**Visit note: robot arm for machine-tending cells**

The customer builds cells in which a lathe is loaded from a conveyor. They want a six-axis industrial robot arm that runs round the clock. Their present arms lose lines and hoses to chips, coolant and machine doors, so nothing on the new arm may collect chips or snag.

**What it must do**
- Carry 25 kg, gripper included, with its centre up to 50 mm ahead of the tool face and 50 mm off its axis.
- Reach 1,853 mm from the base's vertical axis to the wrist centre.
- Swing at least 300° about the base.
- Turn the three main axes at 180°/s or more, the next two at 360°/s and the tool at 750°/s.
- Pass its last 600 mm through a gap 220 mm wide, beside the chuck.
- Weigh no more than 210 kg, for the mezzanine cells.
- Be sealed to IP67.
- Run 30,000 hours before a main joint is overhauled.

**What it meets**
- A steel floor plate with four tapped M16 holes on a 298 mm square. The space at floor level is 400 mm wide and 500 mm long.
- Grippers to ISO 9409-1-50-4-M6.
- A separate control cabinet: 200 V servo supply, 24 V, 5 V and signals.
- Near the tool, an M12 socket and a 6 mm air line at 5 bar.

**Business**
We expect 1,500 arms a year. The works cost should stay under 15,000 euros without the cabinet. The maker is a machine builder with its own machine shop and patient fitters. It cannot cut spiral gears, and its budget won't stretch to high-pressure casting tools.

The designer's answer:

**What full stretch asks of the joints**

1. **Link lengths.** The shoulder stands 75 mm ahead of the base axis. The upper arm is 905 mm long; the wrist centre lies 865 mm ahead of the elbow and 120 mm above it. Reach is 75 + 905 + √(865² + 120²) = 1,853 mm.

2. **Worst load.** The load's centre is √(150² + 50²) = 158 mm from the wrist centre, so it hangs up to 1,936 mm from the shoulder. That makes 25 × 9.81 × 1.936 = 475 N m. The links add an estimated 752 N m.

| Axis | Must hold | Rated | Top speed | Motor then turns at |
|---|---|---|---|---|
| J1 | no weight | 680 N m | 205°/s | 4,500 rpm |
| J2 | 1,227 N m | 1,225 N m | 205°/s | 4,970 rpm |
| J3 | 404 N m | 410 N m | 260°/s | 4,550 rpm |
| J4 | 41 N m | 54 N m | 415°/s | 4,470 rpm |
| J5 | 50 N m, with J6's reaction | 56 N m | 415°/s | 4,670 rpm |
| J6 | 12 N m | 31 N m | 880°/s | 4,890 rpm |

J1 only accelerates. With an estimated 200 kg m² at full stretch, its 2,000 N m peak gives 10 rad/s², and full speed in about 0.36 s.

**Nothing outside to snag**

3. **Lines inside the links.** A hose pack outside is cheaper and quick to change, but it is just what the customer loses now. The harness therefore rises through a pipe of 44 mm bore on J1, crosses J2 and J3 on their left sides, and passes a pipe of 37 mm bore on J4. Long free runs absorb the twist: 618 mm at J1, 390 mm at J2 and 600 mm at J4. Ties go to closed cast eyes or through slotted plates, so they cannot slide off.

4. **Elbow motor at the elbow.** A motor on the turret with a push rod would spare the shoulder the weight of J3's motor and reducer: 11.2 kg × 9.81 × 0.905 m = 99 N m. The rod and its bearings would stand in the chips, and would limit how far the forearm folds. I accept the weight.

**Drives that leave room for the harness**

5. **J1.** A motor on the axis would block the cables. It hangs beside them inside the column, where it also costs no floor space. A 24:86 gear pair turns a hollow 36.75:1 cycloidal reducer.

6. **J2 and J3.** Each motor lies on its joint's axis inside a drum, with a cycloidal reducer on the right. On the left, a thin bearing on a removable sleeve carries the drum and passes the harness. J2's motor measures 164 mm over its corners and leaves through the bearing's 170 mm bore once the sleeve is drawn.

7. **J2's size.** Holding needs 1,227 ÷ (145.6 × 0.84) = 10.0 N m at the motor. I take 12.7 N m, which gives 1,553 N m at the joint. The reducer is rated at 1,225 N m, a figure for life while running. The next size is 24 mm longer, and the motor now ends only 20 mm short of the sleeve. It would push the encoder in among the twisting cables, and add about 8 kg.

**A forearm that fits beside the chuck**

8. **Wrist drives.** Motors behind the elbow with nested shafts would fill the cable passage. Two 60 mm motors side by side in the forearm span only 136 mm. Each drives a spur pair and a long hypoid pinion in one prong of the fork. J6 goes on through a bevel pair.

9. **Cost decides the gearing.** Strain-wave units would be more compact, but dearer. Matched hypoid sets are bought, as the maker can't cut them; the simple spur gears are made. J4, J5 and J6 share one 400 W motor type.

10. **Wrist bearings.** The wrist is a strut between two preloaded taper bearings, so each prong takes the thrust of its own gears. A picked seal sleeve sets the preload, and picked shims set the gear meshes. This uses the fitters' patience instead of costly tolerances.

**Aluminium links from the floor up**

11. **Links.** All six main castings are A356. Base and turret would be stiffer and cheaper in cast iron, and are no load on J2, but would bring the arm to 237 kg, too heavy for the mezzanine cells. Base, turret, upper arm and elbow have walls of about 7 mm. Beside the upper arm's door the section modulus is about 3 × 10⁵ mm³, so J2's 3,000 N m peak causes only some 10 MPa. In the turret's right cheek it causes 3,000,000 ÷ (7 × 280² ÷ 6) = 33 MPa, even if the inner wall takes it alone. Sand-cast A356-T6 bears some 60 MPa in fatigue, so stiffness and castability set the wall; the peaks at holes and corners have still to be worked out. The heads of J1's twelve output bolts would press the turret's floor with some 650 MPa, so a 5 mm steel ring spreads them to about 120 MPa on average. The peak under each head must be calculated, and the ring thickened if it nears the alloy's yield of about 200 MPa. The nine M6 bolts at the forearm's root press it with some 380 MPa, and need such a ring too. The anchor bolts are tightened to 200 N m, at which their washers press the foot with about 140 MPa.

12. **Stops.** J1, J2 and J3 meet rubber or polyurethane buffers 1° past their ranges. J3's buffers meet a 25 mm pin of 42CrMo4 that can be drawn and replaced. J1's 20 mm pin sits 50 mm deep in the turret: when a crash bends it, it presses the aluminium with about 150 MPa, where a seat of 33 mm would take 280 MPa. At full speed and stretch it must absorb ½ × 200 × 3.58² = 1,280 J; a sum must show whether it does so before it slips past its tooth.

13. **Sealing.** Stiff cast covers squeeze 1 mm NBR gaskets. Thin flat covers would bow between their screws on solid rubber, so they get closed-cell foam and are drawn down onto 1 mm washers. Lip seals run on hardened, ground tracks. The tool's socket and air coupling stand in a sealed well under a low hood. Coolant-proof sealant fills the outer screws' counterbores flush, as chips would lie in them; it is picked out for service.

**Making 1,500 a year**

- *Six main castings:* sand cast, because their closed hollows need cores; mostly 1 to 1.5° of draft, with stock on the machined faces.
- *Five domed or ribbed covers:* gravity die cast, being shallow and open. One casting serves both forearm covers.
- *Flat covers, panel, brackets, J4 shim:* laser-cut sheet, with no tools to pay for.
- *Sleeves, pipes, journals, holders, J1's bolt ring:* turned, with related fits in one chucking where possible.
- *Spur gears:* 16MnCr5, hobbed, case-hardened, bores ground.
- *Gear cases, hood, coupling box:* milled aluminium.
- *Gaskets:* die cut. *J2 and J3 buffers, grommets, hood seal:* moulded.
- *Bought:* servo motors with brakes and encoders, three cycloidal reducers, hypoid and bevel sets, bearings, seals, connectors and screws.

**Order of assembly**

1. Cable pipe, centre gear and J1 reducer go into the base from above, its motor from below.
2. Set on the turret, lay in the steel ring and bolt both down through the floor opening. Fit the panel, draw the harness through and close the hatch.
3. Lower in the upper arm with its reducer. Bolt the right cheek, then insert motor and sleeve from the left.
4. Do the same at the elbow, fitting J4's drive before J3's motor.
5. Bolt on the empty forearm, then add wrist body, right drive, left drive and flange.
6. Plug in the forearm harness behind the elbow and close the covers. After the leak test, fill the outer counterbores with sealant.

For service, the J2, J3 and J4 motors come out through the left cheeks. J4's needs the J3 motor and the pinion cartridge out first. Each takes its brake along, so before J2's or J3's is loosened, the upper arm must lean forward with the forearm level, and a hoist must hold the forearm in a taut sling some 0.2 m ahead of the hood, 0.7 m from the elbow. At full stretch the sling bears 1,227 ÷ (0.905 + 0.7) = 764 N for J2, and 404 ÷ 0.7 = 577 N for J3; one rated for 500 kg is ample. J4 can roll freely once its cartridge is out, so the load must first hang at its lowest.

**Check against the brief**

| Target | Verdict |
|---|---|
| 25 kg, offset load | Motors: met on estimated masses, except that J3 has only 6 N m to spare, which must be confirmed by weighing all that the elbow carries. J2's reducer: met, as full stretch takes 1,227 ÷ 3,000 = 41% of what it bears at peak; its rating counts only toward life, reckoned below |
| Reach 1,853 mm | Met |
| Swing 300° | Met: 340° |
| Speeds 180 / 360 / 750°/s | Met: 205 / 415 / 880°/s at the slowest axis of each group |
| 220 mm gap | Met: 188 mm over the hood's screws |
| 210 kg | Met: estimated 185 kg. Base and turret weigh 84 × 2.7 ÷ 7.2 = 31.5 kg in A356, 52.5 kg less than in cast iron |
| IP67 | To be tested; the shoulder and elbow covers have leak-test ports |
| 30,000 h | To be tested. At an estimated mean of 811 N m and 6.6 rpm, J2's reducer gives 6,000 × (15/6.6) × (1,225/811)^(10/3) ≈ 54,000 h. J1's and J3's lives are still to be reckoned, as is the heat of the enclosed motors when they run round the clock |
| Floor space 400 × 500 mm | Met by the arm: 343 × 431 mm, without the cabinet's plugs. These and their cables have 69 mm left, and must be chosen to fit |
| Floor plate, tool face | Met: 298 mm square; ISO 9409-1-50-4-M6 |
| Cabinet supply, M12 socket, 5 bar air | Partly missed: J2's contacts are too small. The rest is met, with an angled M12 plug, but socket and coupling stand some 0.55 m behind the tool face: is that near enough for the buyer? |
| Nothing to snag or collect chips | Snagging: met up to the hood; the gripper's own lines run outside from there. Will the buyer accept that for the last 490 mm? Chips: partly missed, as some can lie between the turret's cheeks. The floor there must slope as steeply as J2's drum above it allows; a trial with wet chips must show whether they slide off |
| 15,000 euros | Not costed, nor is the extra price of base and turret in A356; quotes must settle both. Served by the shared wrist motor, hypoid gearing, flat sheet covers and the shared cover casting |

Trade-offs I know of, and points still open:
- J3 has under 2% in hand at full stretch.
- J2's motor is rated at 16 A, the limit of the power socket's contacts. With their neighbours loaded too they run hotter, so J2's phases need larger ones, perhaps in a bigger socket. This one has a single contact free, and the panel has no room for a longer one, so the panel's layout has to be worked out.
- In a fast J3 overrun the forearm can touch the upper arm as well as the buffer; both must then be inspected. A stiffer buffer or a deeper saddle must prevent this.
- The wrist axes have no hard stops. They need them, or safety-rated limits in the controller, lest a fault wind up the harness at J4 or the gripper's lines at J6, or swing the gripper into the forearm at J5.
- Base and turret give half as much again under load as they would in cast iron; what that moves at the tool has to be measured.
- J5 turns J6 by 0.9 of its own angle, and the controller must correct it.
- Only an angled M12 plug fits under the hood.

The model below still lacks J2's larger contacts, the turret's sloping floor, the forearm's bolt ring, J3's stiffer buffer or deeper saddle, and the counterbores' sealant. These changes, the wrist's stops or safety-rated limits, the open sums and the buyer's answers hold up release.

design.py (build123d, millimetres) builds the pieces and their assembly, and ends with product, the parts list, where each made piece names the folder of its shop programs. Its other words: bodies: what moves as one, the first standing still; joins: how the copies of a body hold; joints: a tree, each at 0 in the pose drawn; stops: copies that meet at the end of a range; couples: gears, screws, belts and cables; order: each copy with the way it comes from, and how far; show: about six seconds of the product at work; stands: false if it is held, hung or bolted down; mounted: what a wall, door or bench holds; part_of: the larger machine; yearly: how many are made in a year; spec: the ratings, loads, sizes and flows of such a product; drives: what moves each axis; tools: tool points with their payload; harnesses: wires and cables with their ends, holds and runs, cut to length; tolerances: datums, sizes and fits that matter, by piece. Part 1 of 5:

FILE: design.py
"""Six-axis handling robot, 25 kg payload, 1,853 mm reach, with all drives and cables inside its castings.

Each link has a frame of its own: x forward, y to the robot's left, z up, with the upper arm upright and the forearm level.
The reducers of shoulder and elbow sit on the right (-y); the harness runs up the left (+y).
"""

import math
from bisect import bisect
from collections import namedtuple
from functools import cache
from itertools import accumulate

from build123d import *


# ---------------------------------------------------------------- sketches and features
# An outline is a band drawn tight round circles (u, v, radius), listed anticlockwise; a negative radius is a hollow.
# u and v are (y, z) on a face square to X, (x, z) on one square to Y, and (x, y) on one square to Z.
PLANES = {"X": Plane.YZ, "Y": Plane.XZ, "Z": Plane.XY}
PITCH = {3: 0.5, 4: 0.7, 5: 0.8, 6: 1.0, 8: 1.25, 10: 1.5, 12: 1.75, 16: 1.5}
CLEARANCE = {3: 3.4, 4: 4.5, 5: 5.5, 6: 6.6, 8: 9, 10: 11, 12: 13.5, 16: 18}
HEAD = {3: 5.5, 4: 7, 5: 8.5, 6: 10, 8: 13, 10: 16, 12: 18, 16: 24}  # ISO 4762
DRILL_POINT, JIG_POINT = 140, 118
PORT, WRIST_PORT_SIZE, PORT_SPOT, PORT_SUNK = 8, 6, 8, 15  # lubricant ports are M8, and M6 from J4 on; their spot faces are 8 wider
CUT = Mode.SUBTRACT

# A machined face, pocket or bore, cut from `side` between two levels. hollow: the outline of what is open already.
# A fit has a lead-in at its top, or at the level `behind` if its part enters from the other side.
Seat = namedtuple("Seat", "name side outline top floor hollow fit behind", defaults=(None, False, None))
LEAD, LEAD_ANGLE, BACK_LEAD = 1, 30, 0.7  # a lead-in's depth and its angle to the axis; from behind it has 45 degrees
# A set of cap screws: heads toward `side`, bearing at level `head`; their threads start at `joint`, and come out at `through`.
Screws = namedtuple("Screws", "size length side head joint points through", defaults=(None,))
# Reamed holes for pins, cut from `side` into a face at `level`.
Pins = namedtuple("Pins", "d side level depth points")

# A flat piece between two levels, with the outlines of its openings, and its tapped and drilled holes.
Flat = namedtuple("Flat", "outline axis start end openings threads drilled", defaults=((), ()))


def point(axis, level, u=0, v=0):
    return Vector({"X": (level, u, v), "Y": (u, level, v), "Z": (u, v, level)}[axis[-1]])


def sign(side):
    return -1 if side[0] == "-" else 1


def other(side):
    return ("-" if sign(side) > 0 else "+") + side[1]


def facing(side, level=0, u=0, v=0):
    """A place whose z points to that side, and whose x lies along u."""
    return Plane(point(side, level, u, v), point(side, 0, 1, 0), point(side, sign(side))).location


def disc(d, centre=(0, 0)):
    return [(*centre, d / 2)]


def box(u0, u1, v0, v1, r):
    return [(u1 - r, v0 + r, r), (u1 - r, v1 - r, r), (u0 + r, v1 - r, r), (u0 + r, v0 + r, r)]


def around(centre, half_u, half_v, r):
    return box(centre[0] - half_u, centre[0] + half_u, centre[1] - half_v, centre[1] + half_v, r)


def grown(outline, by):
    return [(u, v, r + by) for u, v, r in outline]


def polar(r, degrees, centre=(0, 0)):
    return centre[0] + r * math.cos(math.radians(degrees)), centre[1] + r * math.sin(math.radians(degrees))


def swung(outline, degrees):
    return [(*polar(math.hypot(u, v), degrees + math.degrees(math.atan2(v, u))), *rest) for u, v, *rest in outline]


def bolt_circle(d, count, start=0, centre=(0, 0)):
    return [polar(d / 2, start + 360 * k / count, centre) for k in range(count)]


def arcs(outline):
    """Each circle of an outline with the angles at which the band meets and leaves it."""
    leave = [math.degrees(math.atan2(b[1] - a[1], b[0] - a[0]) - math.acos((a[2] - b[2]) / math.dist(a[:2], b[:2])))
             for a, b in zip(outline, outline[1:] + outline[:1])]
    return [(c[:2], c[2], leave[k - 1], leave[k - 1] + (leave[k] - leave[k - 1]) % math.copysign(360, c[2])) for k, c in enumerate(outline)]


def laid(face, axis, level):
    return Pos(point(axis, level)) * PLANES[axis[-1]].location * face


def band(outline, axis="Z", level=0):
    """The sketch of an outline."""
    if len(outline) == 1:
        return laid(Pos(*outline[0][:2]) * Face(Wire.make_circle(outline[0][2])), axis, level)
    turns = [[polar(r, angle, c) for angle in (a, (a + b) / 2, b)] for c, r, a, b in arcs(outline)]
    edges = [e for k, turn in enumerate(turns) for e in (Edge.make_line(turns[k - 1][2], turn[0]), Edge.make_three_point_arc(*turn))]
    return laid(Face(Wire(edges)), axis, level)


def corners(points, axis="Z", level=0):
    """The sketch of a polygon; a third number rounds that corner."""
    face = Face(Wire.make_polygon([p[:2] for p in points]))
    for u, v, r in (p for p in points if len(p) == 3):
        face = face.fillet_2d(r, [face.vertices().sort_by_distance((u, v, 0))[0]])
    return laid(face, axis, level)


def pad(outline, axis, start, end, mode=Mode.ADD, sketch=band):
    return extrude(sketch(outline, axis, start), abs(end - start), dir=point(axis, end - start).normalized(), mode=mode)


def turned(profile, axis="Z", centre=(0, 0), mode=Mode.ADD):
    """Revolves a profile of (diameter, level) points."""
    place = facing("+" + axis, 0, *centre)
    half = corners([(p[0] / 2, *p[1:]) for p in profile], "Y")
    return revolve(place * half, Axis(place.position, point(axis, 1)), mode=mode)


def broken(profile, by=0.5):
    """A turned profile with its square outside corners chamfered."""
    spots = [Vector(d / 2, level) for d, level in profile]
    way = sum(a.cross(b).Z for a, b in zip(spots, spots[1:] + spots[:1]))
    out = []
    for k, spot in enumerate(spots):
        back, on = spots[k - 1] - spot, spots[(k + 1) % len(spots)] - spot
        square = spot.X and abs(back.dot(on)) < 1e-6 and on.cross(back).Z * way > 0 and min(back.length, on.length) > 2 * by
        out += [spot + back.normalized() * by, spot + on.normalized() * by] if square else [spot]
    return [(round(2 * p.X, 3), round(p.Y, 3)) for p in out]


def ring(bore, outside, start, end):
    return [(bore, start), (outside, start), (outside, end), (bore, end)]


def tapered(outline, axis, levels, mode=Mode.ADD):
    """Lofts an outline through (level, growth) pairs: a wall with draft, steps and bevels."""
    return loft([band(grown(outline, by), axis, level) for level, by in levels], ruled=True, mode=mode)


def crowned(outline, axis, levels, edge):
    """A tapered solid whose last edge is rounded."""
    with BuildPart() as solid:
        tapered(outline, axis, levels)
        last = solid.faces().filter_by(PLANES[axis]).sort_by_distance(point(axis, levels[-1][0], *outline[0][:2]))[0]
        fillet(last.edges(), edge)
    return solid.part


def machine(*cuts):
    """Takes seats and holes out of the piece."""
    add([tool for tools in cuts for tool in tools], mode=CUT)


def lead_in(seat, listed):
    """Side, level, depth and width of the chamfer at a fit's mouth. Under an O-ring it is half as large."""
    if seat.behind is not None:
        return other(seat.side), seat.behind, BACK_LEAD, BACK_LEAD
    recess = [s.floor for s in listed if s.name == "O-ring seat" and (s.hollow, s.top) == (seat.outline, seat.top)]
    level, depth = (recess[0], LEAD / 2) if recess else (seat.top, LEAD)
    return seat.side, level, depth, depth * math.tan(math.radians(LEAD_ANGLE))


def seats(listed):
    for seat in listed:
        yield pad(seat.outline, seat.side, seat.top, seat.floor, Mode.PRIVATE)
        if seat.fit:
            (side, level, depth, width), (*centre, r) = lead_in(seat, listed), seat.outline[0]
            yield from holes(side, level, [centre], [(2 * (r + width), 0), (2 * (r - width), 2 * depth)])


def holes(side, level, points, profile):
    """A hole of (diameter, depth) steps at each point."""
    half = corners([(0, -profile[0][1]), *[(d / 2, -depth) for d, depth in profile if d], (0, -profile[-1][1])], "Y")
    hole = revolve(half, Axis.Z, mode=Mode.PRIVATE)
    return [facing(side, level, *p) * hole for p in points]


def drill_end(d, depth, angle=DRILL_POINT):
    return [(d, depth), (0, depth + d / 2 / math.tan(math.radians(angle / 2)))]


def tap_depths(screws):
    """How deep the thread and the drill's full diameter go."""
    pitch = PITCH[screws.size]
    if screws.through is not None:
        return (abs(screws.joint - screws.through),) * 2
    thread = math.ceil(screws.length - abs(screws.head - screws.joint) + 1.5 * pitch)
    return thread, thread + 2 * pitch


def tapped(*sets):
    for s in sets:
        thread, depth = tap_depths(s)
        core = s.size - PITCH[s.size]
        blind = [(core, thread), *drill_end(core, depth)] if s.through is None else []
        yield from holes(s.side, s.joint, s.points, [(s.size, 0), (s.size, thread), *blind])


def drilled(*sets, sunk=0, wider=1.5):
    """Clearance holes, with counterbores that start `sunk` above the heads' seats."""
    for s in sets:
        bore = [(HEAD[s.size] + wider, -sunk), (HEAD[s.size] + wider, 0)] if sunk else []
        yield from holes(s.side, s.head, s.points, [*bore, (CLEARANCE[s.size], 0), (CLEARANCE[s.size], abs(s.head - s.joint))])


def port(side, face, inside, at, size=PORT):
    return Screws(size, size, side, face, face, [at], inside)


def short(duct):
    return abs(duct.joint - duct.through) < 2 * duct.size


def ducts(ports, angle=DRILL_POINT):
    """Ports with a spot face. In a thick wall the thread is short, and a passage goes on at the tap drill's size."""
    for s in ports:
        (thread, _), depth, core = tap_depths(s._replace(through=None)), abs(s.joint - s.through), s.size - PITCH[s.size]
        bore = [(s.size, depth)] if short(s) else [(s.size, thread), (core, thread), *drill_end(core, depth, angle)]
        spot = s.size + PORT_SPOT
        yield from holes(s.side, s.joint, s.points, [(spot, -PORT_SUNK), (spot, 0), (s.size, 0), *bore])


def reamed(*sets):
    """The drill is 0.2 smaller than the reamer, and goes 1 deeper."""
    for s in sets:
        core = s.d - 0.2
        yield from holes(s.side, s.level, s.points, [(s.d, 0), (s.d, s.depth), (core, s.depth), *drill_end(core, s.depth + 1)])


def zero_slot(side, top, floor, r, degrees, centre=(0, 0), width=6):
    """A slot in a rim, from radius r outward. An axis is at zero when a gauge key enters the slots of both its links"""
    return Seat(f"zero slot {width}", side, [(*polar(r + width / 2 + out, degrees, centre), width / 2) for out in (0, 12)], top, floor)


def ring_seat(side, d, face, centre=(0, 0), cord=1.5, gap=0):
    """A recess round a bore, in which a flange squeezes an O-ring by a fifth."""
    return Seat("O-ring seat", side, disc(d + 2 * cord + 1, centre), face, face - sign(side) * (0.8 * cord - gap), disc(d, centre))


def from_joint(screws):
    """The same clearance holes, seen from the joint face."""
    return screws._replace(side=other(screws.side), head=screws.joint, joint=screws.head)


def passes(*sets):
    """The clearance holes of screws, as outlines."""
    return [disc(CLEARANCE[s.size], p) for s in sets for p in s.points]


def cross_section(x, y0, y1, z0, z1, above, below):
    """A smooth outline across X, parted at z = 0 and leaning in from there by the draft. Fullness: 2 an ellipse, 6 nearly square."""
    y, half, edges = (y0 + y1) / 2, (y1 - y0) / 2, []
    turns = [k * math.pi / 400 for k in range(401)]
    for high, power in ((z1, above), (z0, below)):
        lean = math.tan(math.radians(DRAFT)) * abs(high)
        rise = [abs(math.sin(t)) ** (2 / power) if 0 < k < 400 else 0 for k, t in enumerate(turns)]
        fine = [Vector(x, y + (half - lean * r) * math.copysign(abs(math.cos(t)) ** (2 / power), math.cos(t)), high * r) for t, r in zip(turns, rise)]
        run = [0, *accumulate((b - a).length for a, b in zip(fine, fine[1:]))]
        spots = [(bisect(run, s := run[-1] * k / 12) - 1, s) for k in range(1, 12)]
        points = [fine[0], *(fine[i] + (fine[i + 1] - fine[i]) * ((s - run[i]) / (run[i + 1] - run[i])) for i, s in spots), fine[-1]]
        ways = [Vector(0, -lean, way * high).normalized() * (run[-1] / 12) for way in (1, -1)]
        edges.append(Edge.make_spline(points, ways, parameters=list(range(13)), scale=False))
    return Wire(edges)


def evened(rows, count=16):
    """Rows at even steps, on curves that pass through the given ones without overshooting."""
    steps = [math.hypot(b[0] - a[0], max(abs(v - u) for u, v in zip(a[1:5], b[1:5]))) for a, b in zip(rows, rows[1:])]
    rates = [[(v - u) / h for u, v in zip(a, b)] for a, b, h in zip(rows, rows[1:], steps)]
    slopes = [rates[0], *([2 * p * q / (p + q) if p * q > 0 else 0 for p, q in zip(a, b)] for a, b in zip(rates, rates[1:])), rates[-1]]
    for i in range(count):
        s, k = i * sum(steps) / (count - 1), 0
        while k < len(steps) - 1 and s > steps[k]:
            s, k = s - steps[k], k + 1
        t, h = s / steps[k], steps[k]
        yield [(1 + 2 * t) * (1 - t) ** 2 * a + t * (1 - t) ** 2 * h * p + t * t * (3 - 2 * t) * b + t * t * (t - 1) * h * q
               for a, b, p, q in zip(rows[k], rows[k + 1], slopes[k], slopes[k + 1])]


def flowing(rows, plane, wall=0, mode=Mode.ADD):
    """Lofts a sculpted body along the plane's x through rows (x, y0, y1, z0, z1, fullness above, below); with a wall, the room in it."""
    def lean(k, i):
        a, b = rows[max(k - 1, 0)], rows[min(k + 1, len(rows) - 1)]
        return math.hypot(1, (b[i] - a[i]) / (b[0] - a[0]))

    inset = [(r[0], *(r[i] + wall * lean(k, i) * (1 if i % 2 else -1) for i in range(1, 5)), *r[5:]) for k, r in enumerate(rows)]
    return loft([plane * Face(cross_section(*r)) for r in evened(inset)], mode=mode)


# ---------------------------------------------------------------- axes and pose
SHOULDER = (75, 650)  # J2, ahead of J1 and above the floor
UPPER_ARM, ELBOW_RISE, FOREARM, FLANGE = 905, 120, 865, 100
ELBOW, ROLL_AXIS, WRIST = (0, UPPER_ARM), (0, ELBOW_RISE), (FOREARM, 0)
POSE = {"J1": -32, "J2": -41, "J3": -22.9, "J4": 0, "J5": -27, "J6": 0}
LIMITS = {"J1": (-170, 170), "J2": (-100, 140), "J3": (-84, 219), "J4": (-200, 200), "J5": (-145, 145), "J6": (-270, 270)}
SPEEDS = {"J1": 205, "J2": 205, "J3": 260, "J4": 415, "J5": 415, "J6": 880}
OVERRUN = 1  # degrees from the end of a range to its stop

ON_BASE = Rot(0, 0, -90)
ON_TURRET = ON_BASE * Rot(0, 0, POSE["J1"])
ON_ARM = ON_TURRET * Pos(point("Y", 0, *SHOULDER)) * Rot(0, POSE["J2"], 0)
ON_ELBOW = ON_ARM * Pos(0, 0, UPPER_ARM) * Rot(0, -POSE["J3"], 0)
ON_FOREARM = ON_ELBOW * Pos(0, 0, ELBOW_RISE) * Rot(POSE["J4"], 0, 0)
ON_WRIST = ON_FOREARM * Pos(FOREARM, 0, 0) * Rot(0, -POSE["J5"], 0)
ON_FLANGE = ON_WRIST * Rot(POSE["J6"], 0, 0)

DRAFT, STOCK, WALL, SCREW_BOSS = 1.5, 3, 7, 12  # of the castings; the boss takes an M5
PLATE, GASKET, SQUEEZED = 3, 1, 0.8  # flat covers, and their gaskets free and fitted
FOAM, FOAM_STOP = 1.5, (5.3, 10, 1)  # the thin covers have gaskets of closed-cell foam, and are drawn down onto washers that lie in them
COVERED = PLATE + FOAM_STOP[2]
SHIM, UNDER_RING = 0.5, 1.6  # the shims that set the gears' mesh, and the room for an earth lead's ring
SLIP, PRESS, SNUG = 0.04, 0.04, 0.016  # play of a spigot; interference of a pressed piece, and of a bearing's shaft (m5)
RING_GRIP = {55: 0.035, 156: 0.05, 186: 0.05}  # interference of an outer ring in its steel seat, by diameter: the middle of P6
BONDED, GLAND_RING = 1, 1.2  # thickness of a bonded seal under a screw's head, and of the squeezed rubber washer under an M16 fitting

# ---------------------------------------------------------------- motors, reducers and gears
# All motors have a lip seal on the shaft. lengths: stator, brake, encoder. shaft and rotor: diameter, length. key: width, length. grams: stator, rotor, brake, encoder.
Motor = namedtuple("Motor", "name square corner flange pilot circle screw lengths shaft rotor key draw grams")
J1_MOTOR = Motor("AC servo motor 200 V 2 kW 6.4 N m, brake 8 N m, absolute encoder", 100, 9, 10, 80, 115, 8, (105, 35, 28), (19, 36), (58, 75), (6, 14), 6, (3400, 1600, 800, 200))
J2_MOTOR = Motor("AC servo motor 200 V 4 kW 12.7 N m, brake 16 N m, absolute encoder", 130, 24, 12, 110, 145, 8, (146, 40, 28), (22, 45), (74, 114), (6, 25), 6, (7900, 3800, 1600, 200))
J3_MOTOR = Motor("AC servo motor 200 V 1.5 kW 4.8 N m, brake 8 N m, absolute encoder", 100, 9, 10, 80, 115, 8, (82, 28, 25), (19, 36), (58, 54), (6, 25), 6, (2700, 1200, 700, 200))
WRIST_MOTOR = Motor("AC servo motor 200 V 400 W 1.3 N m, brake 1.9 N m, absolute encoder", 60, 9, 6, 50, 70, 4, (66, 24, 22), (10, 22), (32, 42), (3, 8), 3, (750, 280, 300, 90))
# output, body, flange: diameters. lip, seat, length: from the output face. grams: case, output, input.
Reducer = namedtuple("Reducer", "name ratio output body flange lip seat length pilot grams")
J1_REDUCER = Reducer("hollow cycloidal reducer RV-100C with angular-contact main bearings, 980 N m", 36.75, 176, 210, 250, 29, 51, 73, 73, (8600, 9900, 700))
J2_REDUCER = Reducer("cycloidal reducer RV-125N with angular-contact main bearings, 1225 N m", 145.6, 160, 182, 221, 25, 50, 80, 70, (5400, 8400, 300))
J3_REDUCER = Reducer("cycloidal reducer RV-42N with angular-contact main bearings, 412 N m", 105, 110, 133, 159, 21, 39, 64, 50, (2600, 3600, 160))
J1_MODULE, J1_TEETH, J4_TEETH, WRIST_TEETH = 1.5, (24, 86), (46, 54), (24, 36)  # the wrist's spur gears have module 1
BACKLASH = 0.08  # by which each gear's teeth are thinned
HYPOID = {"J4": 55, "J5": 45, "J6": 20}
BEVEL_MODULE, BEVEL_TEETH, BEVEL_FACE = 2, (27, 30), 13
SHANK, PINION_SEAT, PINION_HEAD, WHEEL_KEY = 14, 12, 13, (4, 8)  # of the hypoid pinions: two diameters, the length of the teeth, and the key
# bore, outside, width. A drawn cup is oversize until it is pressed in; a taper bearing's cup is narrower than the whole.
BEARINGS = {"6810": (50, 65, 7), "K17008": (170, 186, 8), "K14008": (140, 156, 8), "7201 DB": (PINION_SEAT, 32, 20), "7301 DB": (PINION_SEAT, 37, 24), "32907": (35, 55, 14),
            "NK14/20": (SHANK + SLIP, 22, 20), "HK1412": (SHANK + SLIP, 20 + PRESS, 12), "HK2016": (20 + SLIP, 26 + PRESS, 16), "AXK2035": (20.1, 35, 3)}
(JOURNAL_D, CUP_D, CONE), CUP = BEARINGS["32907"], 11.5


# The harness is tied to closed eyes that are cast in the links: the opening, the rung's thickness, and the tie's place along the rung
EYE, RUNG, ON_RUNG = box(9, 25, -17, -5, 4), 10, 17


@cache
def tie_eye():
    """Its rung lies along x."""
    with BuildPart() as eye:
        pad(grown(EYE, RUNG), "Z", -RUNG / 2, RUNG / 2)
        pad(EYE, "Z", -RUNG / 2, RUNG / 2, CUT)
        fillet([edge for face in eye.faces().filter_by(Axis.Z) for edge in face.edges()], 4)
    return eye.part


def tie_slots(u, v, width):
    """In a plate, the tie goes through two slots and round the bridge between them."""
    return [around((u + way * (RUNG + width) / 2, v), width / 2, 5, 1.5) for way in (1, -1)]


def motor_square(centre, r=WRIST_MOTOR.corner):
    return around(centre, WRIST_MOTOR.square / 2, WRIST_MOTOR.square / 2, r)


# ---------------------------------------------------------------- base
FOOT, FOOT_HIGH, ANCHOR, BASE_TOP, BASE_LEDGE, BASE_NECK = 343, 32, 149, 320, 290, 304
FOOT_OUTLINE = box(-FOOT / 2, FOOT / 2, -FOOT / 2, FOOT / 2, 30)
COLUMN = [(x, y, 16) for x, y in ((127, -110), (127, 110), (110, 127), (-110, 127), (-127, 110), (-127, -110), (-110, -127), (110, -127))]
BASE_BACK, BOX_TOP, PANEL_THICK = -225, 250, 5  # the connector box behind the column
CONNECTOR_BOX, PANEL = box(BASE_BACK - 40, -100, -97, 97, 16), box(-86, 86, 20, 244, 22)
J1_FACE, DECK, J1_PIPE_D, UNDERSIDE, STAY_SEAT, STAY_THICK = 347, (226, 238), 50, 10, 22, 5
J1_SEAT = J1_FACE - J1_REDUCER.seat
J1_MOTOR_AT = (-J1_MODULE * sum(J1_TEETH) / 2, 0)
BOTTOM_HOLE = grown([*COLUMN[:5], (-150, 60, 16), (-150, -60, 16), *COLUMN[5:]], -WALL - 0.5)
ANCHOR_SPOT, ANCHOR_BOSS, ANCHOR_SEAT = 42, 42, 35
# J1's stop: a pin hangs from the turret, and meets the tooth of a block that is let into the base's rim. In a crash the pin bends
STOP_CIRCLE, STOP_BLOCK_TURN, STOP_BLOCK_SEAT, STOP_TOOTH_TOP = 275, 225, 302, 340
STOP_TOOTH, STOP_FOOT = (box(STOP_CIRCLE / 2 - 10, STOP_CIRCLE / 2 + 10, -half, half, 1) for half in (10, 32))
STOP_BLOCK_SCREWS = Screws(8, 25, "+Z", BASE_TOP - 8.5, STOP_BLOCK_SEAT, [(STOP_CIRCLE / 2, way * 21) for way in (1, -1)])
BASE_DATUMS = Pins(8, "-Z", 0, 12, [(0, way * 162) for way in (1, -1)])  # for the dowels of the floor plate and of a mastering fixture

ANCHORS = Screws(16, ANCHOR_SEAT + 3, "+Z", ANCHOR_SEAT + 3, 0, [(x, y) for x in (-ANCHOR, ANCHOR) for y in (-ANCHOR, ANCHOR)])  # drawn only down to the floor plate
J1_CASE_SCREWS = Screws(10, 40, "+Z", J1_FACE - J1_REDUCER.lip, J1_SEAT, bolt_circle(233, 14))
J1_PIPE_SCREWS = Screws(4, 10, "+Z", DECK[1] + 4, DECK[1], bolt_circle(65, 4, 45))
J1_MOTOR_SCREWS = Screws(8, 20, "-Z", DECK[0] - J1_MOTOR.flange, DECK[0], bolt_circle(J1_MOTOR.circle, 4, 45, J1_MOTOR_AT))
BOTTOM_SCREWS = Screws(5, 12, "-Z", UNDERSIDE - COVERED, UNDERSIDE, [(x, way * y) for x, y in ((144, 100), (100, 144), (-100, 144), (-167, 55)) for way in (1, -1)])
STAY_SCREWS = Screws(5, 12, "-Z", STAY_SEAT - STAY_THICK, STAY_SEAT, [(104, 0), (120, 0)])
PANEL_SCREWS = Screws(5, 12, "-X", BASE_BACK - SQUEEZED - PANEL_THICK, BASE_BACK, [(y, z) for y in (-78, 78) for z in (46, 132, 218)] + [(0, 28), (0, 236)])
BASE_DUCTS = [port("-Y", -137, -97, (24, 248))]  # J1's grease inlet, under the reducer
BASE_SCREWS = [J1_CASE_SCREWS, J1_PIPE_SCREWS, J1_MOTOR_SCREWS, BOTTOM_SCREWS, STAY_SCREWS, PANEL_SCREWS,
               STOP_BLOCK_SCREWS._replace(points=swung(STOP_BLOCK_SCREWS.points, STOP_BLOCK_TURN))]
BASE_SEATS = [
    Seat("sole", "-Z", box(BASE_BACK - 8, FOOT / 2 + 6, -FOOT / 2 - 6, FOOT / 2 + 6, 32), -STOCK, 0, BOTTOM_HOLE),
    Seat("bottom plate recess", "-Z", grown(BOTTOM_HOLE, 17), 0, UNDERSIDE, BOTTOM_HOLE),
    Seat("cable stay seat", "-Z", box(88, 134, -24, 24, 10), STAY_SEAT - STOCK, STAY_SEAT),
    Seat("motor seat", "-Z", box(J1_MOTOR_AT[0] - 52, J1_MOTOR_AT[0] + 52, -52, 52, 11), DECK[0] - STOCK, DECK[0]),
    Seat("motor pilot", "-Z", disc(J1_MOTOR.pilot, J1_MOTOR_AT), DECK[0], DECK[0] + 4, disc(36, J1_MOTOR_AT), True),
    Seat("pinion hole", "-Z", disc(42, J1_MOTOR_AT), DECK[0] + 4, DECK[1] + 1, disc(36, J1_MOTOR_AT)),
    Seat("rim", "+Z", disc(BASE_NECK + 12), BASE_TOP + STOCK, BASE_TOP, disc(248)),
    Seat("reducer seat", "+Z", disc(J1_REDUCER.flange + 4), BASE_TOP, J1_SEAT, disc(204)),
    Seat("gear chamber", "+Z", disc(208), J1_SEAT, DECK[1] + STOCK, disc(204)),
    Seat("deck", "+Z", disc(208), DECK[1] + STOCK, DECK[1], disc(44)),
    Seat("reducer pilot", "+Z", disc(J1_REDUCER.body), J1_SEAT, J1_SEAT - 24, disc(208), True),
    Seat("pipe bore", "+Z", disc(J1_PIPE_D), DECK[1], DECK[0] - STOCK - 1, disc(44), True),
    ring_seat("+Z", J1_PIPE_D, DECK[1]),
    Seat("stop block notch", "+Z", swung(box(112, 176, -32 - SLIP, 32 + SLIP, 10), STOP_BLOCK_TURN), BASE_TOP, STOP_BLOCK_SEAT),
    zero_slot("+Z", BASE_TOP, BASE_TOP - 6, 146, 150),
    Seat("panel seat", "-X", box(-108, 108, -12, BOX_TOP + 12, 32), BASE_BACK - STOCK, BASE_BACK, grown(PANEL, -16)),
]


@cache
def base_skin():
    with BuildPart() as skin:
        tapered(COLUMN, "Z", [(FOOT_HIGH - 2, 8), (FOOT_HIGH + 3, 2), (FOOT_HIGH + 9, 0), (BASE_TOP + STOCK, -5.5)])
        turned([(BASE_NECK + 2, BASE_LEDGE, 5), (420, BASE_LEDGE - 3), (420, BASE_TOP + 9), (BASE_NECK, BASE_TOP + 9)], mode=CUT)
        rib = loft([band(box(140, reach, -half, half, 3), "Z", z) for reach, half, z in ((177, 7, BASE_LEDGE - 3), (154, 5, BASE_TOP - 2))], mode=Mode.PRIVATE)
        with PolarLocations(0, 4, 45):
            add(rib)
        add(crowned(FOOT_OUTLINE, "Z", [(-STOCK, 0), (FOOT_HIGH, -1)], 4))
        for spot in ANCHORS.points:
            add(crowned(disc(ANCHOR_BOSS, spot), "Z", [(-STOCK, 1), (ANCHOR_SEAT + 2, -0.2)], 4.5))
        add(crowned(CONNECTOR_BOX, "Z", [(-STOCK, 0), (BOX_TOP, -5)], 8))
        split(bisect_by=Plane.YZ.offset(BASE_BACK - STOCK))
    return skin.part


@cache
def base_room():
    with BuildPart() as room:
        add(crowned(grown(COLUMN, -WALL), "Z", [(20, 0), (268, -4.5)], 4))
        pad(BOTTOM_HOLE, "Z", -10, 27)
        pad(box(-85, 85, 25, BOX_TOP - WALL, 10), "X", BASE_BACK + 14, -100)
        pad(grown(PANEL, -16), "X", BASE_BACK - 10, BASE_BACK + 20)
        pad([(0, 0, 112), (-124, 41, 13), (-124, -41, 13)], "Z", DECK[0] - STOCK, 270, CUT)
        pad(box(94, 150, -18, 18, 8), "Z", STAY_SEAT - STOCK, STAY_SEAT + 16, CUT)
        for x, _ in (duct.points[0] for duct in BASE_DUCTS):
            pad(box(x - 11, x + 11, 236, 280, 10), "Y", -140, -90, CUT)
        turned([(0, 215), (44, 215), (44, DECK[1] + STOCK), (204, DECK[1] + STOCK), (204, J1_SEAT + STOCK), (248, J1_SEAT + STOCK), (248, 330), (0, 330)])
        pad(disc(36, J1_MOTOR_AT), "Z", 215, 245)
    return room.part


def make_base():
    with BuildPart() as base:
        add(base_skin())
        add(base_room(), mode=CUT)
        anchors = holes("+Z", ANCHOR_SEAT, ANCHORS.points, [(ANCHOR_SPOT, -4), (ANCHOR_SPOT, 0), (CLEARANCE[16], 0), (CLEARANCE[16], ANCHOR_SEAT + 1)])
        machine(seats(BASE_SEATS), tapped(*BASE_SCREWS), ducts(BASE_DUCTS), reamed(BASE_DATUMS), anchors)
    return base.part


# ---------------------------------------------------------------- turret
TURRET_FOOT, TURRET_FLOOR, TURRET_SLOT, TURRET_SIDE, TURRET_NOSE = 322, 447, 177, 218, 163
BOWL_PLANE = Plane((0, 0, 0), (0, 0, 1), (0, 1, 0))
# height, back, front, right, left, fullness
BOWL = [(319, -159, 159, -160, 160, 2, 2), (345, -161, 163, -163, 163, 2.05, 2.05), (370, -170, 188, -178, 178, 2.3, 2.3),
        (402, -181, 222, -201, 201, 2.8, 2.8), (460, -194, 268, -226, 226, 3.6, 3.6), (520, -200, 290, -240, 240, 4.2, 4.2),
        (600, -200, 295, -244, 244, 4.4, 4.4), (800, -200, 295, -244, 244, 4.4, 4.4)]
CHEEK_RIGHT, CHEEK_LEFT = 140, 132
LUG, LUG_FACE = [(36, 354, 16), (-108, 351, 15)], 170
SHOULDER_COVER, COVER_SEAT, COVER_RIM = [(145, 575, 44), (*SHOULDER, 122), (-22, 585, 66), (62, 550, 44)], 219, 21
COVER_SPOTS = [*(polar(111, a, SHOULDER) for a in (9, 58, 108, 156)), (-68, 615), (-30, 531), (62, 517), (178, 577)]
COVER_BOSS = {1: 26, -1: SCREW_BOSS}  # the left cheek is cast uppermost, where risers feed its bosses
J2_END, SLEEVE_SEAT, SLEEVE_TOP = 174, 12, 17  # the drum's end, and the support sleeve's flange beyond it
J2_SLEEVE, J3_SLEEVE = BEARINGS["K17008"][0], BEARINGS["K14008"][0]  # with its sleeve drawn, a motor comes out through the cheek
SLEEVE_PILOT, SLEEVE_CIRCLE, SLEEVE_FLANGE, SLEEVE_BOSS = 1, 13, 22, 30  # diameters, over the sleeve's own
J2_FACE, J2_BOLT_SEAT, J2_PLUG_D = -J2_END - 1, -194, 96
HATCH, HATCH_SEAT, TURRET_DECK = 196, 450, 365
# The floor thickens toward the hub. Four webs tie it to the bowl's wall and top, and carry the arm's tilting moment in shear
TURRET_HUB, TURRET_WEBS, WEB_FOOT, WEB = [(250, J1_FACE + 5, 40), (164, TURRET_DECK + STOCK)], (45, 135, 225, 315), 87, 6
CHEEK_POSTS = [box(151, 215, 425, 510, 14), box(-200, -137, 425, 505, 14)]  # fill the corners at the foot of the cheek that takes J2's torque


def sleeve_screws(d, end=0, centre=(0, 0), through=None):
    return Screws(4, 12, "+Y", end + SLEEVE_TOP, end + SLEEVE_SEAT, bolt_circle(d + SLEEVE_CIRCLE, 6, 0, centre), through)


def cored(d, centre):
    return disc(d + SLEEVE_PILOT - 2 * STOCK, centre)


def sleeve_seats(d, screws, centre, top):
    return [Seat("sleeve seat", "+Y", disc(d + SLEEVE_FLANGE + 1, centre), top, screws.joint, cored(d, centre)),
            Seat("sleeve bore", "+Y", disc(d + SLEEVE_PILOT, centre), screws.joint, screws.through - 1, cored(d, centre), True),
            ring_seat("+Y", d + SLEEVE_PILOT, screws.joint, centre)]


J1_BOLT_RING = 5  # thickness of the steel ring that spreads the bolts' load on the aluminium floor
J1_OUTPUT_SCREWS = Screws(12, 40, "+Z", TURRET_DECK + J1_BOLT_RING, J1_FACE, bolt_circle(130, 12, 15))
J2_OUTPUT_SCREWS = Screws(10, 40, "-Y", J2_BOLT_SEAT - 4, J2_FACE, bolt_circle(130, 18, 0, SHOULDER))
J2_SLEEVE_SCREWS = sleeve_screws(J2_SLEEVE, J2_END, SHOULDER, TURRET_SLOT)
SHOULDER_SCREWS = {way: Screws(5, 16, side, way * (COVER_SEAT + 8), way * COVER_SEAT, COVER_SPOTS) for way, side in ((1, "+Y"), (-1, "-Y"))}
HATCH_SCREWS = Screws(5, 12, "+Z", HATCH_SEAT + COVERED, HATCH_SEAT, bolt_circle(180, 6, 30))
J1_PIN, J1_PIN_BOSS, J1_PIN_AT, J1_PIN_HELD = 20, 44, polar(STOP_CIRCLE / 2, STOP_BLOCK_TURN - 180), (365, 415)
J1_PIN_ROOM = swung([(STOP_CIRCLE / 2 - 2, way * 26, 15) for way in (1, -1)], STOP_BLOCK_TURN - 180)  # to bend in
# J2's stops are rubber, bonded in pockets: the pad in front, and a wedge at the back
STOP_PAD, STOP_PAD_HIGH, STOP_PAD_FLOOR, STOP_PAD_BACK = [(62, 408, 12), (-62, 408, 12)], 8, TURRET_NOSE - 12, TURRET_NOSE - 21
REAR_BUFFER, REAR_BUFFER_FLOOR = box(-178, -134, -82, -42, 6), TURRET_FLOOR - 3
J1_RISER, J1_RISER_D = (0, -35), 5  # J1's grease leaves above the reducer, by a hole beside the pipe
J1_OUTLET = port("-Y", -157, J1_RISER[1], (0, 357), 12)  # its passage ends on that hole's axis, short of the pipe seal's seat
CHEEK_BOSS, CHEEK_LAND = [(-62, 690, 12), (-100, 625, 12)], [(108, 482, 9), (131, 506, -10), (152, 522, 5), (60, 560, 20), (20, 500, 20)]
CHEEK_BOSS_TOP = 206
BRACKET_HOLES = Screws(6, 8, "+X", 209, 209, [(193, 622), (193, 657)])
EYEBOLT_HOLES = [Screws(10, 14, side, way * LUG_FACE, way * LUG_FACE, [(20, 353), (-106, 351)]) for way, side in ((1, "+Y"), (-1, "-Y"))]
TURRET_EARTH = Screws(5, 10, "+Y", 197 + UNDER_RING, 197, [(150, 568)])
TURRET_SCREWS = [J2_SLEEVE_SCREWS, TURRET_EARTH, *SHOULDER_SCREWS.values(), HATCH_SCREWS, BRACKET_HOLES, *EYEBOLT_HOLES]
TURRET_SEATS = [
    Seat("skirt", "-Z", disc(366), TURRET_FOOT - STOCK, TURRET_FOOT, disc(296)),
    Seat("stop pin hole", "-Z", disc(J1_PIN, J1_PIN_AT), *J1_PIN_HELD, None, True),
    zero_slot("-Z", TURRET_FOOT, TURRET_FOOT + 6, 146, 150),
    Seat("reducer pilot", "-Z", disc(J1_REDUCER.output + SLIP), J1_FACE - STOCK, J1_FACE, disc(48), True),
    Seat("pipe hole", "-Z", disc(54), J1_FACE, TURRET_DECK + STOCK + 1, disc(48)),
    Seat("seal seat", "-Z", disc(62), J1_FACE, J1_FACE + 8, disc(54), True),
    Seat("hatch seat", "+Z", disc(HATCH + 12), HATCH_SEAT + STOCK, HATCH_SEAT, disc(160)),
    Seat("bolt seat", "+Z", disc(154), TURRET_DECK + STOCK, TURRET_DECK, disc(54)),
    *(Seat("cover seat", side, grown(SHOULDER_COVER, 4), way * (COVER_SEAT + STOCK), way * COVER_SEAT, grown(SHOULDER_COVER, -COVER_RIM)) for way, side in ((1, "+Y"), (-1, "-Y"))),
    *(Seat("eyebolt lug", side, grown(LUG, 1), way * (LUG_FACE + 12), way * LUG_FACE) for way, side in ((1, "+Y"), (-1, "-Y"))),
    *sleeve_seats(J2_SLEEVE, J2_SLEEVE_SCREWS, SHOULDER, J2_SLEEVE_SCREWS.joint + STOCK),
    Seat("earth boss", "+Y", disc(22, TURRET_EARTH.points[0]), TURRET_EARTH.joint + STOCK, TURRET_EARTH.joint),
    Seat("bolt seat", "-Y", disc(156, SHOULDER), J2_BOLT_SEAT - STOCK, J2_BOLT_SEAT, disc(90, SHOULDER)),
    Seat("plug bore", "-Y", disc(J2_PLUG_D, SHOULDER), J2_BOLT_SEAT, J2_FACE + STOCK + 1, disc(90, SHOULDER), True),
    Seat("reducer seat", "-Y", disc(166, SHOULDER), J2_FACE + STOCK, J2_FACE, disc(J2_PLUG_D, SHOULDER)),
    zero_slot("-Y", -TURRET_SIDE, 1 - TURRET_SLOT, 132, 135, SHOULDER, 10),
    Seat("stop pad pocket", "+X", grown(STOP_PAD, 1), TURRET_NOSE + 9, STOP_PAD_FLOOR),
    Seat("buffer pocket", "+Z", grown(REAR_BUFFER, 0.5), TURRET_FLOOR, REAR_BUFFER_FLOOR),
]


def bowl(wall=0):
    """The bowl, trimmed to the side view of the cheeks; with a wall, the room in it."""
    flowing(BOWL, BOWL_PLANE, wall)
    side = TURRET_SIDE - wall
    loft([band(grown([(152, 290, 14), (366, 400, -200), (*SHOULDER, top), (-112, 452, 96), (-194, 290, 14)], by - wall), "Y", y)
          for y, top, by in ((-side, CHEEK_RIGHT, -4.5), (0, CHEEK_RIGHT, 0), (side, CHEEK_LEFT, -4.5))], ruled=True, mode=Mode.INTERSECT)


def arm_slot(wall=0):
    pad(box(-TURRET_SLOT - wall, TURRET_SLOT + wall, TURRET_FLOOR - wall, 900, 28 + wall), "X", -260, 300, CUT)


def arm_scoop(wall=0):
    """The hollow in the floor's front edge that the upper arm dips into."""
    loft([band(grown(box(-160, 160, z, z + 220, 100), wall * 1.2), "X", x) for x, z in ((115, 457), (175, 415))], mode=CUT)


@cache
def turret_skin():
    with BuildPart() as skin:
        bowl()
        fillet([e for e in skin.edges() if (b := e.bounding_box()).max.Z > 330 and max(b.max.Y, -b.min.Y) > 1], 5)
        arm_slot()
        fillet(skin.edges(Select.NEW), 3)
        arm_scoop()
        for way in (1, -1):
            tapered(SHOULDER_COVER, "Y", [(way * (TURRET_SIDE - 12), 0.3), (way * (COVER_SEAT + STOCK), -0.1)])
            tapered(LUG, "Y", [(way * 60, 2.5), (way * (LUG_FACE + STOCK), 0)])
            fillet(skin.edges(Select.NEW), 8)
        turned([(0, 440), (HATCH + 14, 440), (HATCH, HATCH_SEAT + STOCK), (0, HATCH_SEAT + STOCK)])
        pad([(193, 616, 11), (193, 663, 11)], "X", 190, BRACKET_HOLES.joint)
        add(crowned(CHEEK_BOSS, "Y", [(TURRET_SLOT + 2, 0.8), (CHEEK_BOSS_TOP, 0)], 3))
        tapered(CHEEK_LAND, "Y", [(TURRET_SIDE - 22, 0.6), (COVER_SEAT, 0)])
        pad(disc(J2_REDUCER.output + 2, SHOULDER), "Y", -TURRET_SLOT - 1, J2_FACE + STOCK)
    return skin.part


@cache
def turret_room():
    with BuildPart() as room:
        bowl(WALL)
        arm_slot(WALL)
        arm_scoop(WALL)
        turned([(0, 300), (420, 300), (420, TURRET_HUB[0][1]), *TURRET_HUB, (0, TURRET_DECK + STOCK)], mode=CUT)
        for angle in TURRET_WEBS:
            web = swung([(WEB_FOOT, 0, WEB / 2), (290, 0, WEB / 2)], angle)
            tapered(web, "Z", [(J1_FACE, 2.5), (TURRET_DECK + 25, 0), (TURRET_FLOOR - 2, 0)], CUT)
        for post in CHEEK_POSTS:
            pad(post, "Y", 20 - TURRET_SLOT, -TURRET_SLOT - 15, CUT)
        for spot in HATCH_SCREWS.points:
            pad(disc(SCREW_BOSS, spot), "Z", HATCH_SEAT - 15, HATCH_SEAT, CUT)
        pad(grown(STOP_PAD, WALL), "X", STOP_PAD_BACK, TURRET_NOSE + 9, CUT)
        pad(grown(REAR_BUFFER, WALL), "Z", REAR_BUFFER_FLOOR - 12, TURRET_FLOOR, CUT)
        pad(grown(J1_PIN_ROOM, WALL), "Z", J1_FACE, J1_PIN_HELD[0] + WALL, CUT)
        pad(disc(J1_PIN_BOSS, J1_PIN_AT), "Z", J1_FACE, J1_PIN_HELD[1] + WALL, CUT)
        turned([(0, -70), (21, -70), (21, -140), (30, -146), (30, -LUG_FACE), (0, -LUG_FACE)], "Y", J1_OUTLET.points[0], CUT)
        pad(disc(24, polar(136, 135, SHOULDER)), "Y", -TURRET_SIDE, -TURRET_SLOT, CUT)
        for spot in BRACKET_HOLES.points:
            pad(disc(SCREW_BOSS + 2, spot), "X", 192, 215, CUT)
        pad(disc(J2_SLEEVE + SLEEVE_BOSS, SHOULDER), "Y", TURRET_SLOT, J2_SLEEVE_SCREWS.joint + STOCK, CUT)
        pad(disc(15, TURRET_EARTH.points[0]), "Y", TURRET_SLOT, TURRET_EARTH.joint + STOCK, CUT)
        tapered(disc(166, SHOULDER), "Y", [(-TURRET_SLOT, 24), (J2_BOLT_SEAT - STOCK, 0)], CUT)
        for way in (1, -1):
            for spot in COVER_SPOTS:
                pad(disc(COVER_BOSS[way], spot), "Y", way * (COVER_SEAT - 15), way * COVER_SEAT, CUT)
            pad(disc(26, EYEBOLT_HOLES[0].points[0]), "Y", way * (LUG_FACE - 27), way * LUG_FACE, CUT)
            tapered(LUG, "Y", [(way * (LUG_FACE - 11), 4), (way * (LUG_FACE + 25), 30)], CUT)  # backs the lug's face
            pad(grown(SHOULDER_COVER, -COVER_RIM), "Y", way * (COVER_SEAT - 17), way * (COVER_SEAT + 10))
        hollow = grown(CHEEK_BOSS, -WALL)  # the boss is cored out from within
        pad([*hollow, *((x + 20, z - 12, r) for x, z, r in hollow[::-1])], "Y", TURRET_SLOT + WALL + 2, CHEEK_BOSS_TOP - WALL)
        pad(cored(J2_SLEEVE, SHOULDER), "Y", TURRET_SLOT - 10, 195)
        pad(disc(90, SHOULDER), "Y", -TURRET_SLOT + 10, -200)
        turned([(0, 310), (302, 310), (300, J1_FACE - STOCK, 4), (48, J1_FACE - STOCK), (48, 400), (160, 400), (160, 460), (0, 460)])
        pad(J1_PIN_ROOM, "Z", STOP_TOOTH_TOP - 2, J1_PIN_HELD[0])
    return room.part


def make_turret():
    with BuildPart() as turret:
        add(turret_skin())
        add(turret_room(), mode=CUT)
        machine(seats(TURRET_SEATS), tapped(*TURRET_SCREWS), ducts([J1_OUTLET], JIG_POINT), drilled(J1_OUTPUT_SCREWS, J2_OUTPUT_SCREWS))
        pad(disc(J1_RISER_D, J1_RISER), "Z", J1_FACE, J1_OUTLET.points[0][1], CUT)
    return turret.part


# ---------------------------------------------------------------- upper arm
ARM_PLANE = Plane((0, 0, 0), (0, 0, 1), (1, 0, 0))
# height, left, right, back, front, fullness in front and behind
ARM_BODY = [(10, -110, 100, -98, 98, 3, 3), (70, -140, 136, -106, 98, 3.4, 3.8), (140, -150, 147, -121, 90, 3.2, 4.2), (230, -141, 138, -129, 75, 3, 4.5),
            (320, -133, 126, -131, 69, 3, 4.5), (410, -132, 126, -131, 66, 3.2, 4.5), (500, -139, 145, -129, 58, 3.6, 4.5),
            (600, -154, 163, -114, 46, 4.5, 4.5), (692, -160, 163, -98, 46, 5, 5)]
J2_DRUM = [(272, -J2_END - STOCK), (272, -108, 8), (234, -90, 12), (234, 104, 20), (256, 122, 12), (256, J2_END + STOCK)]
J3_END, FORK, FORK_OUTSIDE = 134, 137, {1: 205, -1: 182}
FORK_CHEEK = [(-8, 636, 70), (*ELBOW, 129), (-48, 632, 63)]
SADDLE_PLANE = Plane((0, 0, 760), (1, 0, 0), (0, 0, 1))
# The forearm folds into the saddle
SADDLE = [(-150, -112, 112, -232, 20, 2, 7), (-80, -110, 110, -186, 20, 2, 6), (-20, -100, 100, -154, 20, 2, 4),
          (40, -80, 80, -150, 20, 2, 2.6), (90, -78, 78, -156, 20, 2, 2.5)]
ELBOW_COVER_D, HAND_COVER_D, HAND_HOLE, SUNK = 192, 108, (-24, 656), 4.5
WINDOW_RIMS = (19, 11)  # depth of the rims at the elbow, which risers feed, and at the hand holes, which have a boss for each screw
REDUCER_COVER_D = 160  # over J3's bolts in the right cheek
ARM_BOSS, ARM_BOSS_FACE, FORK_LEDGE = [(8, 210, 19), (-38, 210, 17)], 152, 184
ARM_INSIDE = 134  # half the hollow's width at the drum and between the cheeks; elsewhere it follows the skin
ARM_DOOR, ARM_BACK, DOOR_FRAME = box(-30, 90, 170, 320, 30), -133, 16
END_PLATE_D, END_PLATE_CIRCLE, END_PLATE_TURN, END_PLATE_DEPTH, END_PLATE_FACE, DRUM_MOUTH = 238, 225, 12, 14, -9, 212
J2_SEAT, J2_MOTOR_FACE = J2_FACE + J2_REDUCER.seat, -78
J3_FACE, J3_BOLT_SEAT, J3_PLUG_D = -J3_END - 1, -151, 66
ARM_STRIKER = box(-84, -40, 236, 288, 8)  # meets J2's rear buffer
# J3's stop: a tough pin in the right cheek reaches into the elbow's drum, and meets a buffer on either side of a lug there. It bears 60 kN, and then bends
J3_STOP_R, J3_PIN_BOSS = 101, 58
J3_PIN = Pins(25, "-Y", -FORK_OUTSIDE[-1], 80, [polar(J3_STOP_R, -90, ELBOW)])

J2_CASE_SCREWS = Screws(10, 45, "-Y", J2_FACE + J2_REDUCER.lip, J2_SEAT, bolt_circle(204, 16))

J2_MOTOR_SCREWS = Screws(8, 25, "+Y", J2_MOTOR_FACE + J2_MOTOR.flange, J2_MOTOR_FACE, bolt_circle(J2_MOTOR.circle, 4, 45), J2_MOTOR_FACE - 14)
J2_END_SCREWS = Screws(5, 14, "+Y", J2_END + END_PLATE_FACE + BONDED, J2_END - END_PLATE_DEPTH, bolt_circle(END_PLATE_CIRCLE, 8, END_PLATE_TURN))
J3_OUTPUT_SCREWS = Screws(10, 35, "-Y", J3_BOLT_SEAT - 4, J3_FACE, bolt_circle(86, 9, 0, ELBOW))
J3_SLEEVE_SCREWS = sleeve_screws(J3_SLEEVE, J3_END, ELBOW, FORK)
DOOR_SCREWS = Screws(5, 12, "-X", ARM_BACK - COVERED, ARM_BACK, [(y, z) for y in (-22, 82) for z in (210, 280)] + [(30, 178), (30, 312)])


def cheek_screws(way, d, centre):
    seat = FORK_OUTSIDE[way] - SUNK
    return Screws(5, 12, "+Y" if way > 0 else "-Y", way * (seat + COVERED), way * seat, bolt_circle(d - 16, 4, 45, centre))


CHEEK_WINDOWS = {way: [(d, ELBOW), (HAND_COVER_D, HAND_HOLE)] for way, d in ((1, ELBOW_COVER_D), (-1, REDUCER_COVER_D))}
ELBOW_COVER_SCREWS, HAND_COVER_SCREWS = ({way: cheek_screws(way, *windows[k]) for way, windows in CHEEK_WINDOWS.items()} for k in (0, 1))
ARM_SCREWS = [J2_CASE_SCREWS, J2_MOTOR_SCREWS, J2_END_SCREWS, J3_SLEEVE_SCREWS, DOOR_SCREWS, *ELBOW_COVER_SCREWS.values(), *HAND_COVER_SCREWS.values(),
              Screws(8, 10, "+Y", ARM_BOSS_FACE, ARM_BOSS_FACE, [(0, 210), (-36, 210)]), Screws(6, 8, "+Y", FORK_LEDGE, FORK_LEDGE, [(115, 889), (115, 921)])]
ARM_DUCTS = [port("-X", -116, -86, (-93.5, 0))]  # J2's grease outlet
ARM_SEATS = [
    Seat("drum end", "-Y", disc(280), -J2_END - STOCK, -J2_END, disc(250)),
    Seat("reducer seat", "-Y", disc(226), J2_SEAT - STOCK, J2_SEAT, disc(176)),
    Seat("reducer pilot", "-Y", disc(J2_REDUCER.body), J2_SEAT, J2_MOTOR_SCREWS.through, disc(104), True),
    Seat("motor pilot", "-Y", disc(J2_MOTOR.pilot), J2_MOTOR_SCREWS.through, J2_MOTOR_FACE + STOCK + 1, disc(104), True, J2_MOTOR_FACE),
    Seat("motor seat", "-Y", disc(170), J2_MOTOR_FACE + STOCK, J2_MOTOR_FACE, disc(J2_MOTOR.pilot)),
    Seat("bolt seat", "-Y", disc(112, ELBOW), J3_BOLT_SEAT - STOCK, J3_BOLT_SEAT, disc(60, ELBOW)),
    Seat("plug bore", "-Y", disc(J3_PLUG_D, ELBOW), J3_BOLT_SEAT, J3_FACE + STOCK + 1, disc(60, ELBOW), True),
    Seat("elbow reducer seat", "-Y", disc(114, ELBOW), J3_FACE + STOCK, J3_FACE, disc(J3_PLUG_D, ELBOW)),
    Seat("stop pin hole", "-Y", disc(J3_PIN.d, J3_PIN.points[0]), J3_PIN.level, 1 - FORK, None, True),
    *(Seat("cover recess", side, disc(d + 2, at), way * FORK_OUTSIDE[way], way * (FORK_OUTSIDE[way] - SUNK), disc(d - 32, at))
      for way, side in ((1, "+Y"), (-1, "-Y")) for d, at in CHEEK_WINDOWS[way]),
    Seat("drum end", "+Y", disc(264), J2_END + STOCK, J2_END, disc(230)),
    Seat("end plate recess", "+Y", disc(END_PLATE_D), J2_END, J2_END - END_PLATE_DEPTH, disc(DRUM_MOUTH), True),
    *sleeve_seats(J3_SLEEVE, J3_SLEEVE_SCREWS, ELBOW, FORK_OUTSIDE[1] - SUNK),
    Seat("equipment boss", "+Y", grown(ARM_BOSS, 3), ARM_BOSS_FACE + STOCK, ARM_BOSS_FACE),
    Seat("equipment ledge", "+Y", box(104, 140, 876, 934, 10), FORK_OUTSIDE[1], FORK_LEDGE),
    Seat("door seat", "-X", grown(ARM_DOOR, 5), ARM_BACK - STOCK, ARM_BACK, grown(ARM_DOOR, -16)),
    Seat("striker", "-X", grown(ARM_STRIKER, 4), ARM_BACK - STOCK, ARM_BACK),
    zero_slot("-Y", -J2_END, 8 - J2_END, 132, 135, width=10), zero_slot("-Y", -FORK_OUTSIDE[-1], 1 - FORK, 124, 135, ELBOW, 10),
]


def fork_cheek(way, wall=0):
    outer, bevel = FORK_OUTSIDE[way], 24 if way > 0 else 12
    levels = [(FORK + wall, -wall), (outer - bevel - 4 - wall / 3, -wall), (outer - wall, -bevel * 0.8 - wall / 2)]
    with BuildPart() as cheek:
        tapered(FORK_CHEEK, "Y", [(way * y, by) for y, by in levels])
        if not wall:
            fillet([e for e in cheek.edges() if e.bounding_box().size.Y < 0.01 and abs(e.center().Y) > FORK + 1], 10)
    return cheek.part


@cache
def arm_skin():
    with BuildPart() as skin:
        flowing(ARM_BODY, ARM_PLANE)
        fillet(skin.faces().sort_by(Axis.Z)[-1].edges(), 14)
        flowing(SADDLE, SADDLE_PLANE, mode=CUT)
        fillet(skin.edges(Select.NEW), 8)
        turned([(0, J2_DRUM[0][1]), *J2_DRUM, (0, J2_DRUM[-1][1])], "Y")
        fillet(skin.edges(Select.NEW), 20)
        for way in (1, -1):
            add(fork_cheek(way))
            fillet(skin.edges(Select.NEW), 12 if way > 0 else 8)
        pad(disc(J3_REDUCER.output, ELBOW), "Y", -FORK - 1, J3_FACE + STOCK)
        tapered(ARM_BOSS, "Y", [(125, 8), (ARM_BOSS_FACE + STOCK, 0)])
        fillet(skin.edges(Select.NEW), 8)
        tapered(ARM_DOOR, "X", [(-105, 5), (ARM_BACK - STOCK, 0)])
        tapered(ARM_STRIKER, "X", [(-105, 4), (ARM_BACK - STOCK, 0)])
    return skin.part


# Bars cast across the hollow carry the eyes that the harness is tied to: where each rung starts
ARM_EYES, FORK_EYE = [(0, 50, 218), (-20, 72, 400)], (-24, 158, 708)


@cache
def arm_room():
    wall = J2_MOTOR_FACE + STOCK
    with BuildPart() as room:
        flowing([*ARM_BODY[:-1], (ARM_BODY[-1][0] - WALL - 2, *ARM_BODY[-1][1:])], ARM_PLANE, WALL)
        flowing(SADDLE, SADDLE_PLANE, -WALL - 1, CUT)
        turned([(0, -180), (272, -180), (272, -112), (222, wall), (0, wall)], "Y", mode=CUT)
        for way in (1, -1):
            pad(box(-150, 150, -50, 300, 5), "Y", way * ARM_INSIDE, way * 170, CUT)
            tapered(FORK_CHEEK, "Y", [(way * ARM_INSIDE, -1), (way * 170, 18)], CUT)
            add(fork_cheek(way, WALL))
            pad(box(-66, 16, 590, 672, 25), "Y", way * 126, way * (FORK + WALL + 2))
        turned([(0, -185), (252, -185), (250, J2_SEAT - STOCK, 6), (176, J2_SEAT - STOCK), (176, wall - 20), (104, wall - 20), (104, wall), (218, wall),
                (218, 130), (DRUM_MOUTH, 138), (DRUM_MOUTH, J2_END - 11), (232, J2_END - 11), (232, 185), (0, 185)], "Y")
        pad(disc(J3_SLEEVE + SLEEVE_BOSS, ELBOW), "Y", FORK, J3_SLEEVE_SCREWS.joint + STOCK, CUT)
        tapered(disc(120, ELBOW), "Y", [(-FORK, 20), (J3_BOLT_SEAT - STOCK, 0)], CUT)
        pad(box(98, 140, 870, 940, 12), "Y", FORK_LEDGE - 18, 210, CUT)
        pad(around((105, UPPER_ARM - 15), 35, 40, 12), "Y", 24 - FORK_OUTSIDE[-1], -210, CUT)  # feeds the rim of the right window
        pad(around((95, UPPER_ARM), 37, 10, 4), "Y", -FORK, 22 - FORK_OUTSIDE[-1], CUT)  # feeds J3's hub
        pad(ARM_BOSS, "Y", ARM_BOSS_FACE - 22, ARM_BOSS_FACE, CUT)
        pad(ARM_DOOR, "X", ARM_BACK, ARM_BACK + DOOR_FRAME, CUT)
        tapered(ARM_DOOR, "X", [(ARM_BACK + 4, -17), (ARM_BACK + 7, -7), (ARM_BACK + 30, -6)])  # the frame is cored out between its screws
        for spot in DOOR_SCREWS.points:
            pad(disc(SCREW_BOSS, spot), "X", ARM_BACK, ARM_BACK + DOOR_FRAME, CUT)
        pad(grown(ARM_STRIKER, 12), "X", ARM_BACK, ARM_BACK + 18, CUT)
        for boss in (disc(J3_PIN_BOSS, J3_PIN.points[0]), disc(24, polar(128, 135, ELBOW))):
            pad(boss, "Y", -FORK, -FORK_OUTSIDE[-1], CUT)
        for way in (1, -1):
            for (d, at), rim in zip(CHEEK_WINDOWS[way], WINDOW_RIMS):
                pad(disc(d + 12, at), "Y", way * (FORK_OUTSIDE[way] - rim), way * 210, CUT)
                pad(disc(d - 32, at), "Y", way * (FORK_OUTSIDE[way] - rim - 2), way * (FORK_OUTSIDE[way] + 8))
            for spot in HAND_COVER_SCREWS[way].points:
                tapered(disc(SCREW_BOSS, spot), "Y", [(way * (FORK_OUTSIDE[way] - WINDOW_RIMS[0]), 0), (way * (FORK_OUTSIDE[way] - WALL), 1)], CUT)
        pad(cored(J3_SLEEVE, ELBOW), "Y", FORK - 10, 160)
        pad(disc(60, ELBOW), "Y", -FORK + 10, -160)
        pad(grown(ARM_DOOR, -16), "X", ARM_BACK - 10, ARM_BACK + 30)
        for x, y, z in ARM_EYES:
            tapered(disc(12, (y, z + 2)), "X", [(x + 6, 0), (90, 3)], CUT)
            add(Plane((x, y, z), (0, 0, 1), (0, -1, 0)) * tie_eye(), mode=CUT)
        add(Plane(FORK_EYE, (0, 0, -1), (1, 0, 0)) * tie_eye(), mode=CUT)
    return room.part


def make_upper_arm():
    with BuildPart() as arm:
        add(arm_skin())
        add(arm_room(), mode=CUT)
        machine(seats(ARM_SEATS), tapped(*ARM_SCREWS), ducts(ARM_DUCTS), drilled(J3_OUTPUT_SCREWS))
    return arm.part


# ---------------------------------------------------------------- elbow housing
J3_DRUM, BARREL_FRONT, BARREL_BACK = 252, 183, -70
BARREL_PLANE = Plane((0, 0, 0), (1, 0, 0), (0, -1, 0))
# x, underside, top, left, right, fullness
BARREL = [(-73, 10, 211, -96, 96, 2.9, 2.9), (0, -10, 217, -100, 100, 2.9, 2.9), (70, -20, 215, -99, 99, 2.8, 2.8), (118, -4, 212, -95, 95, 2.5, 2.5),
          (152, 23, 210, -91, 91, 2.15, 2.15), (186, 31, 209, -88, 88, 2, 2)]
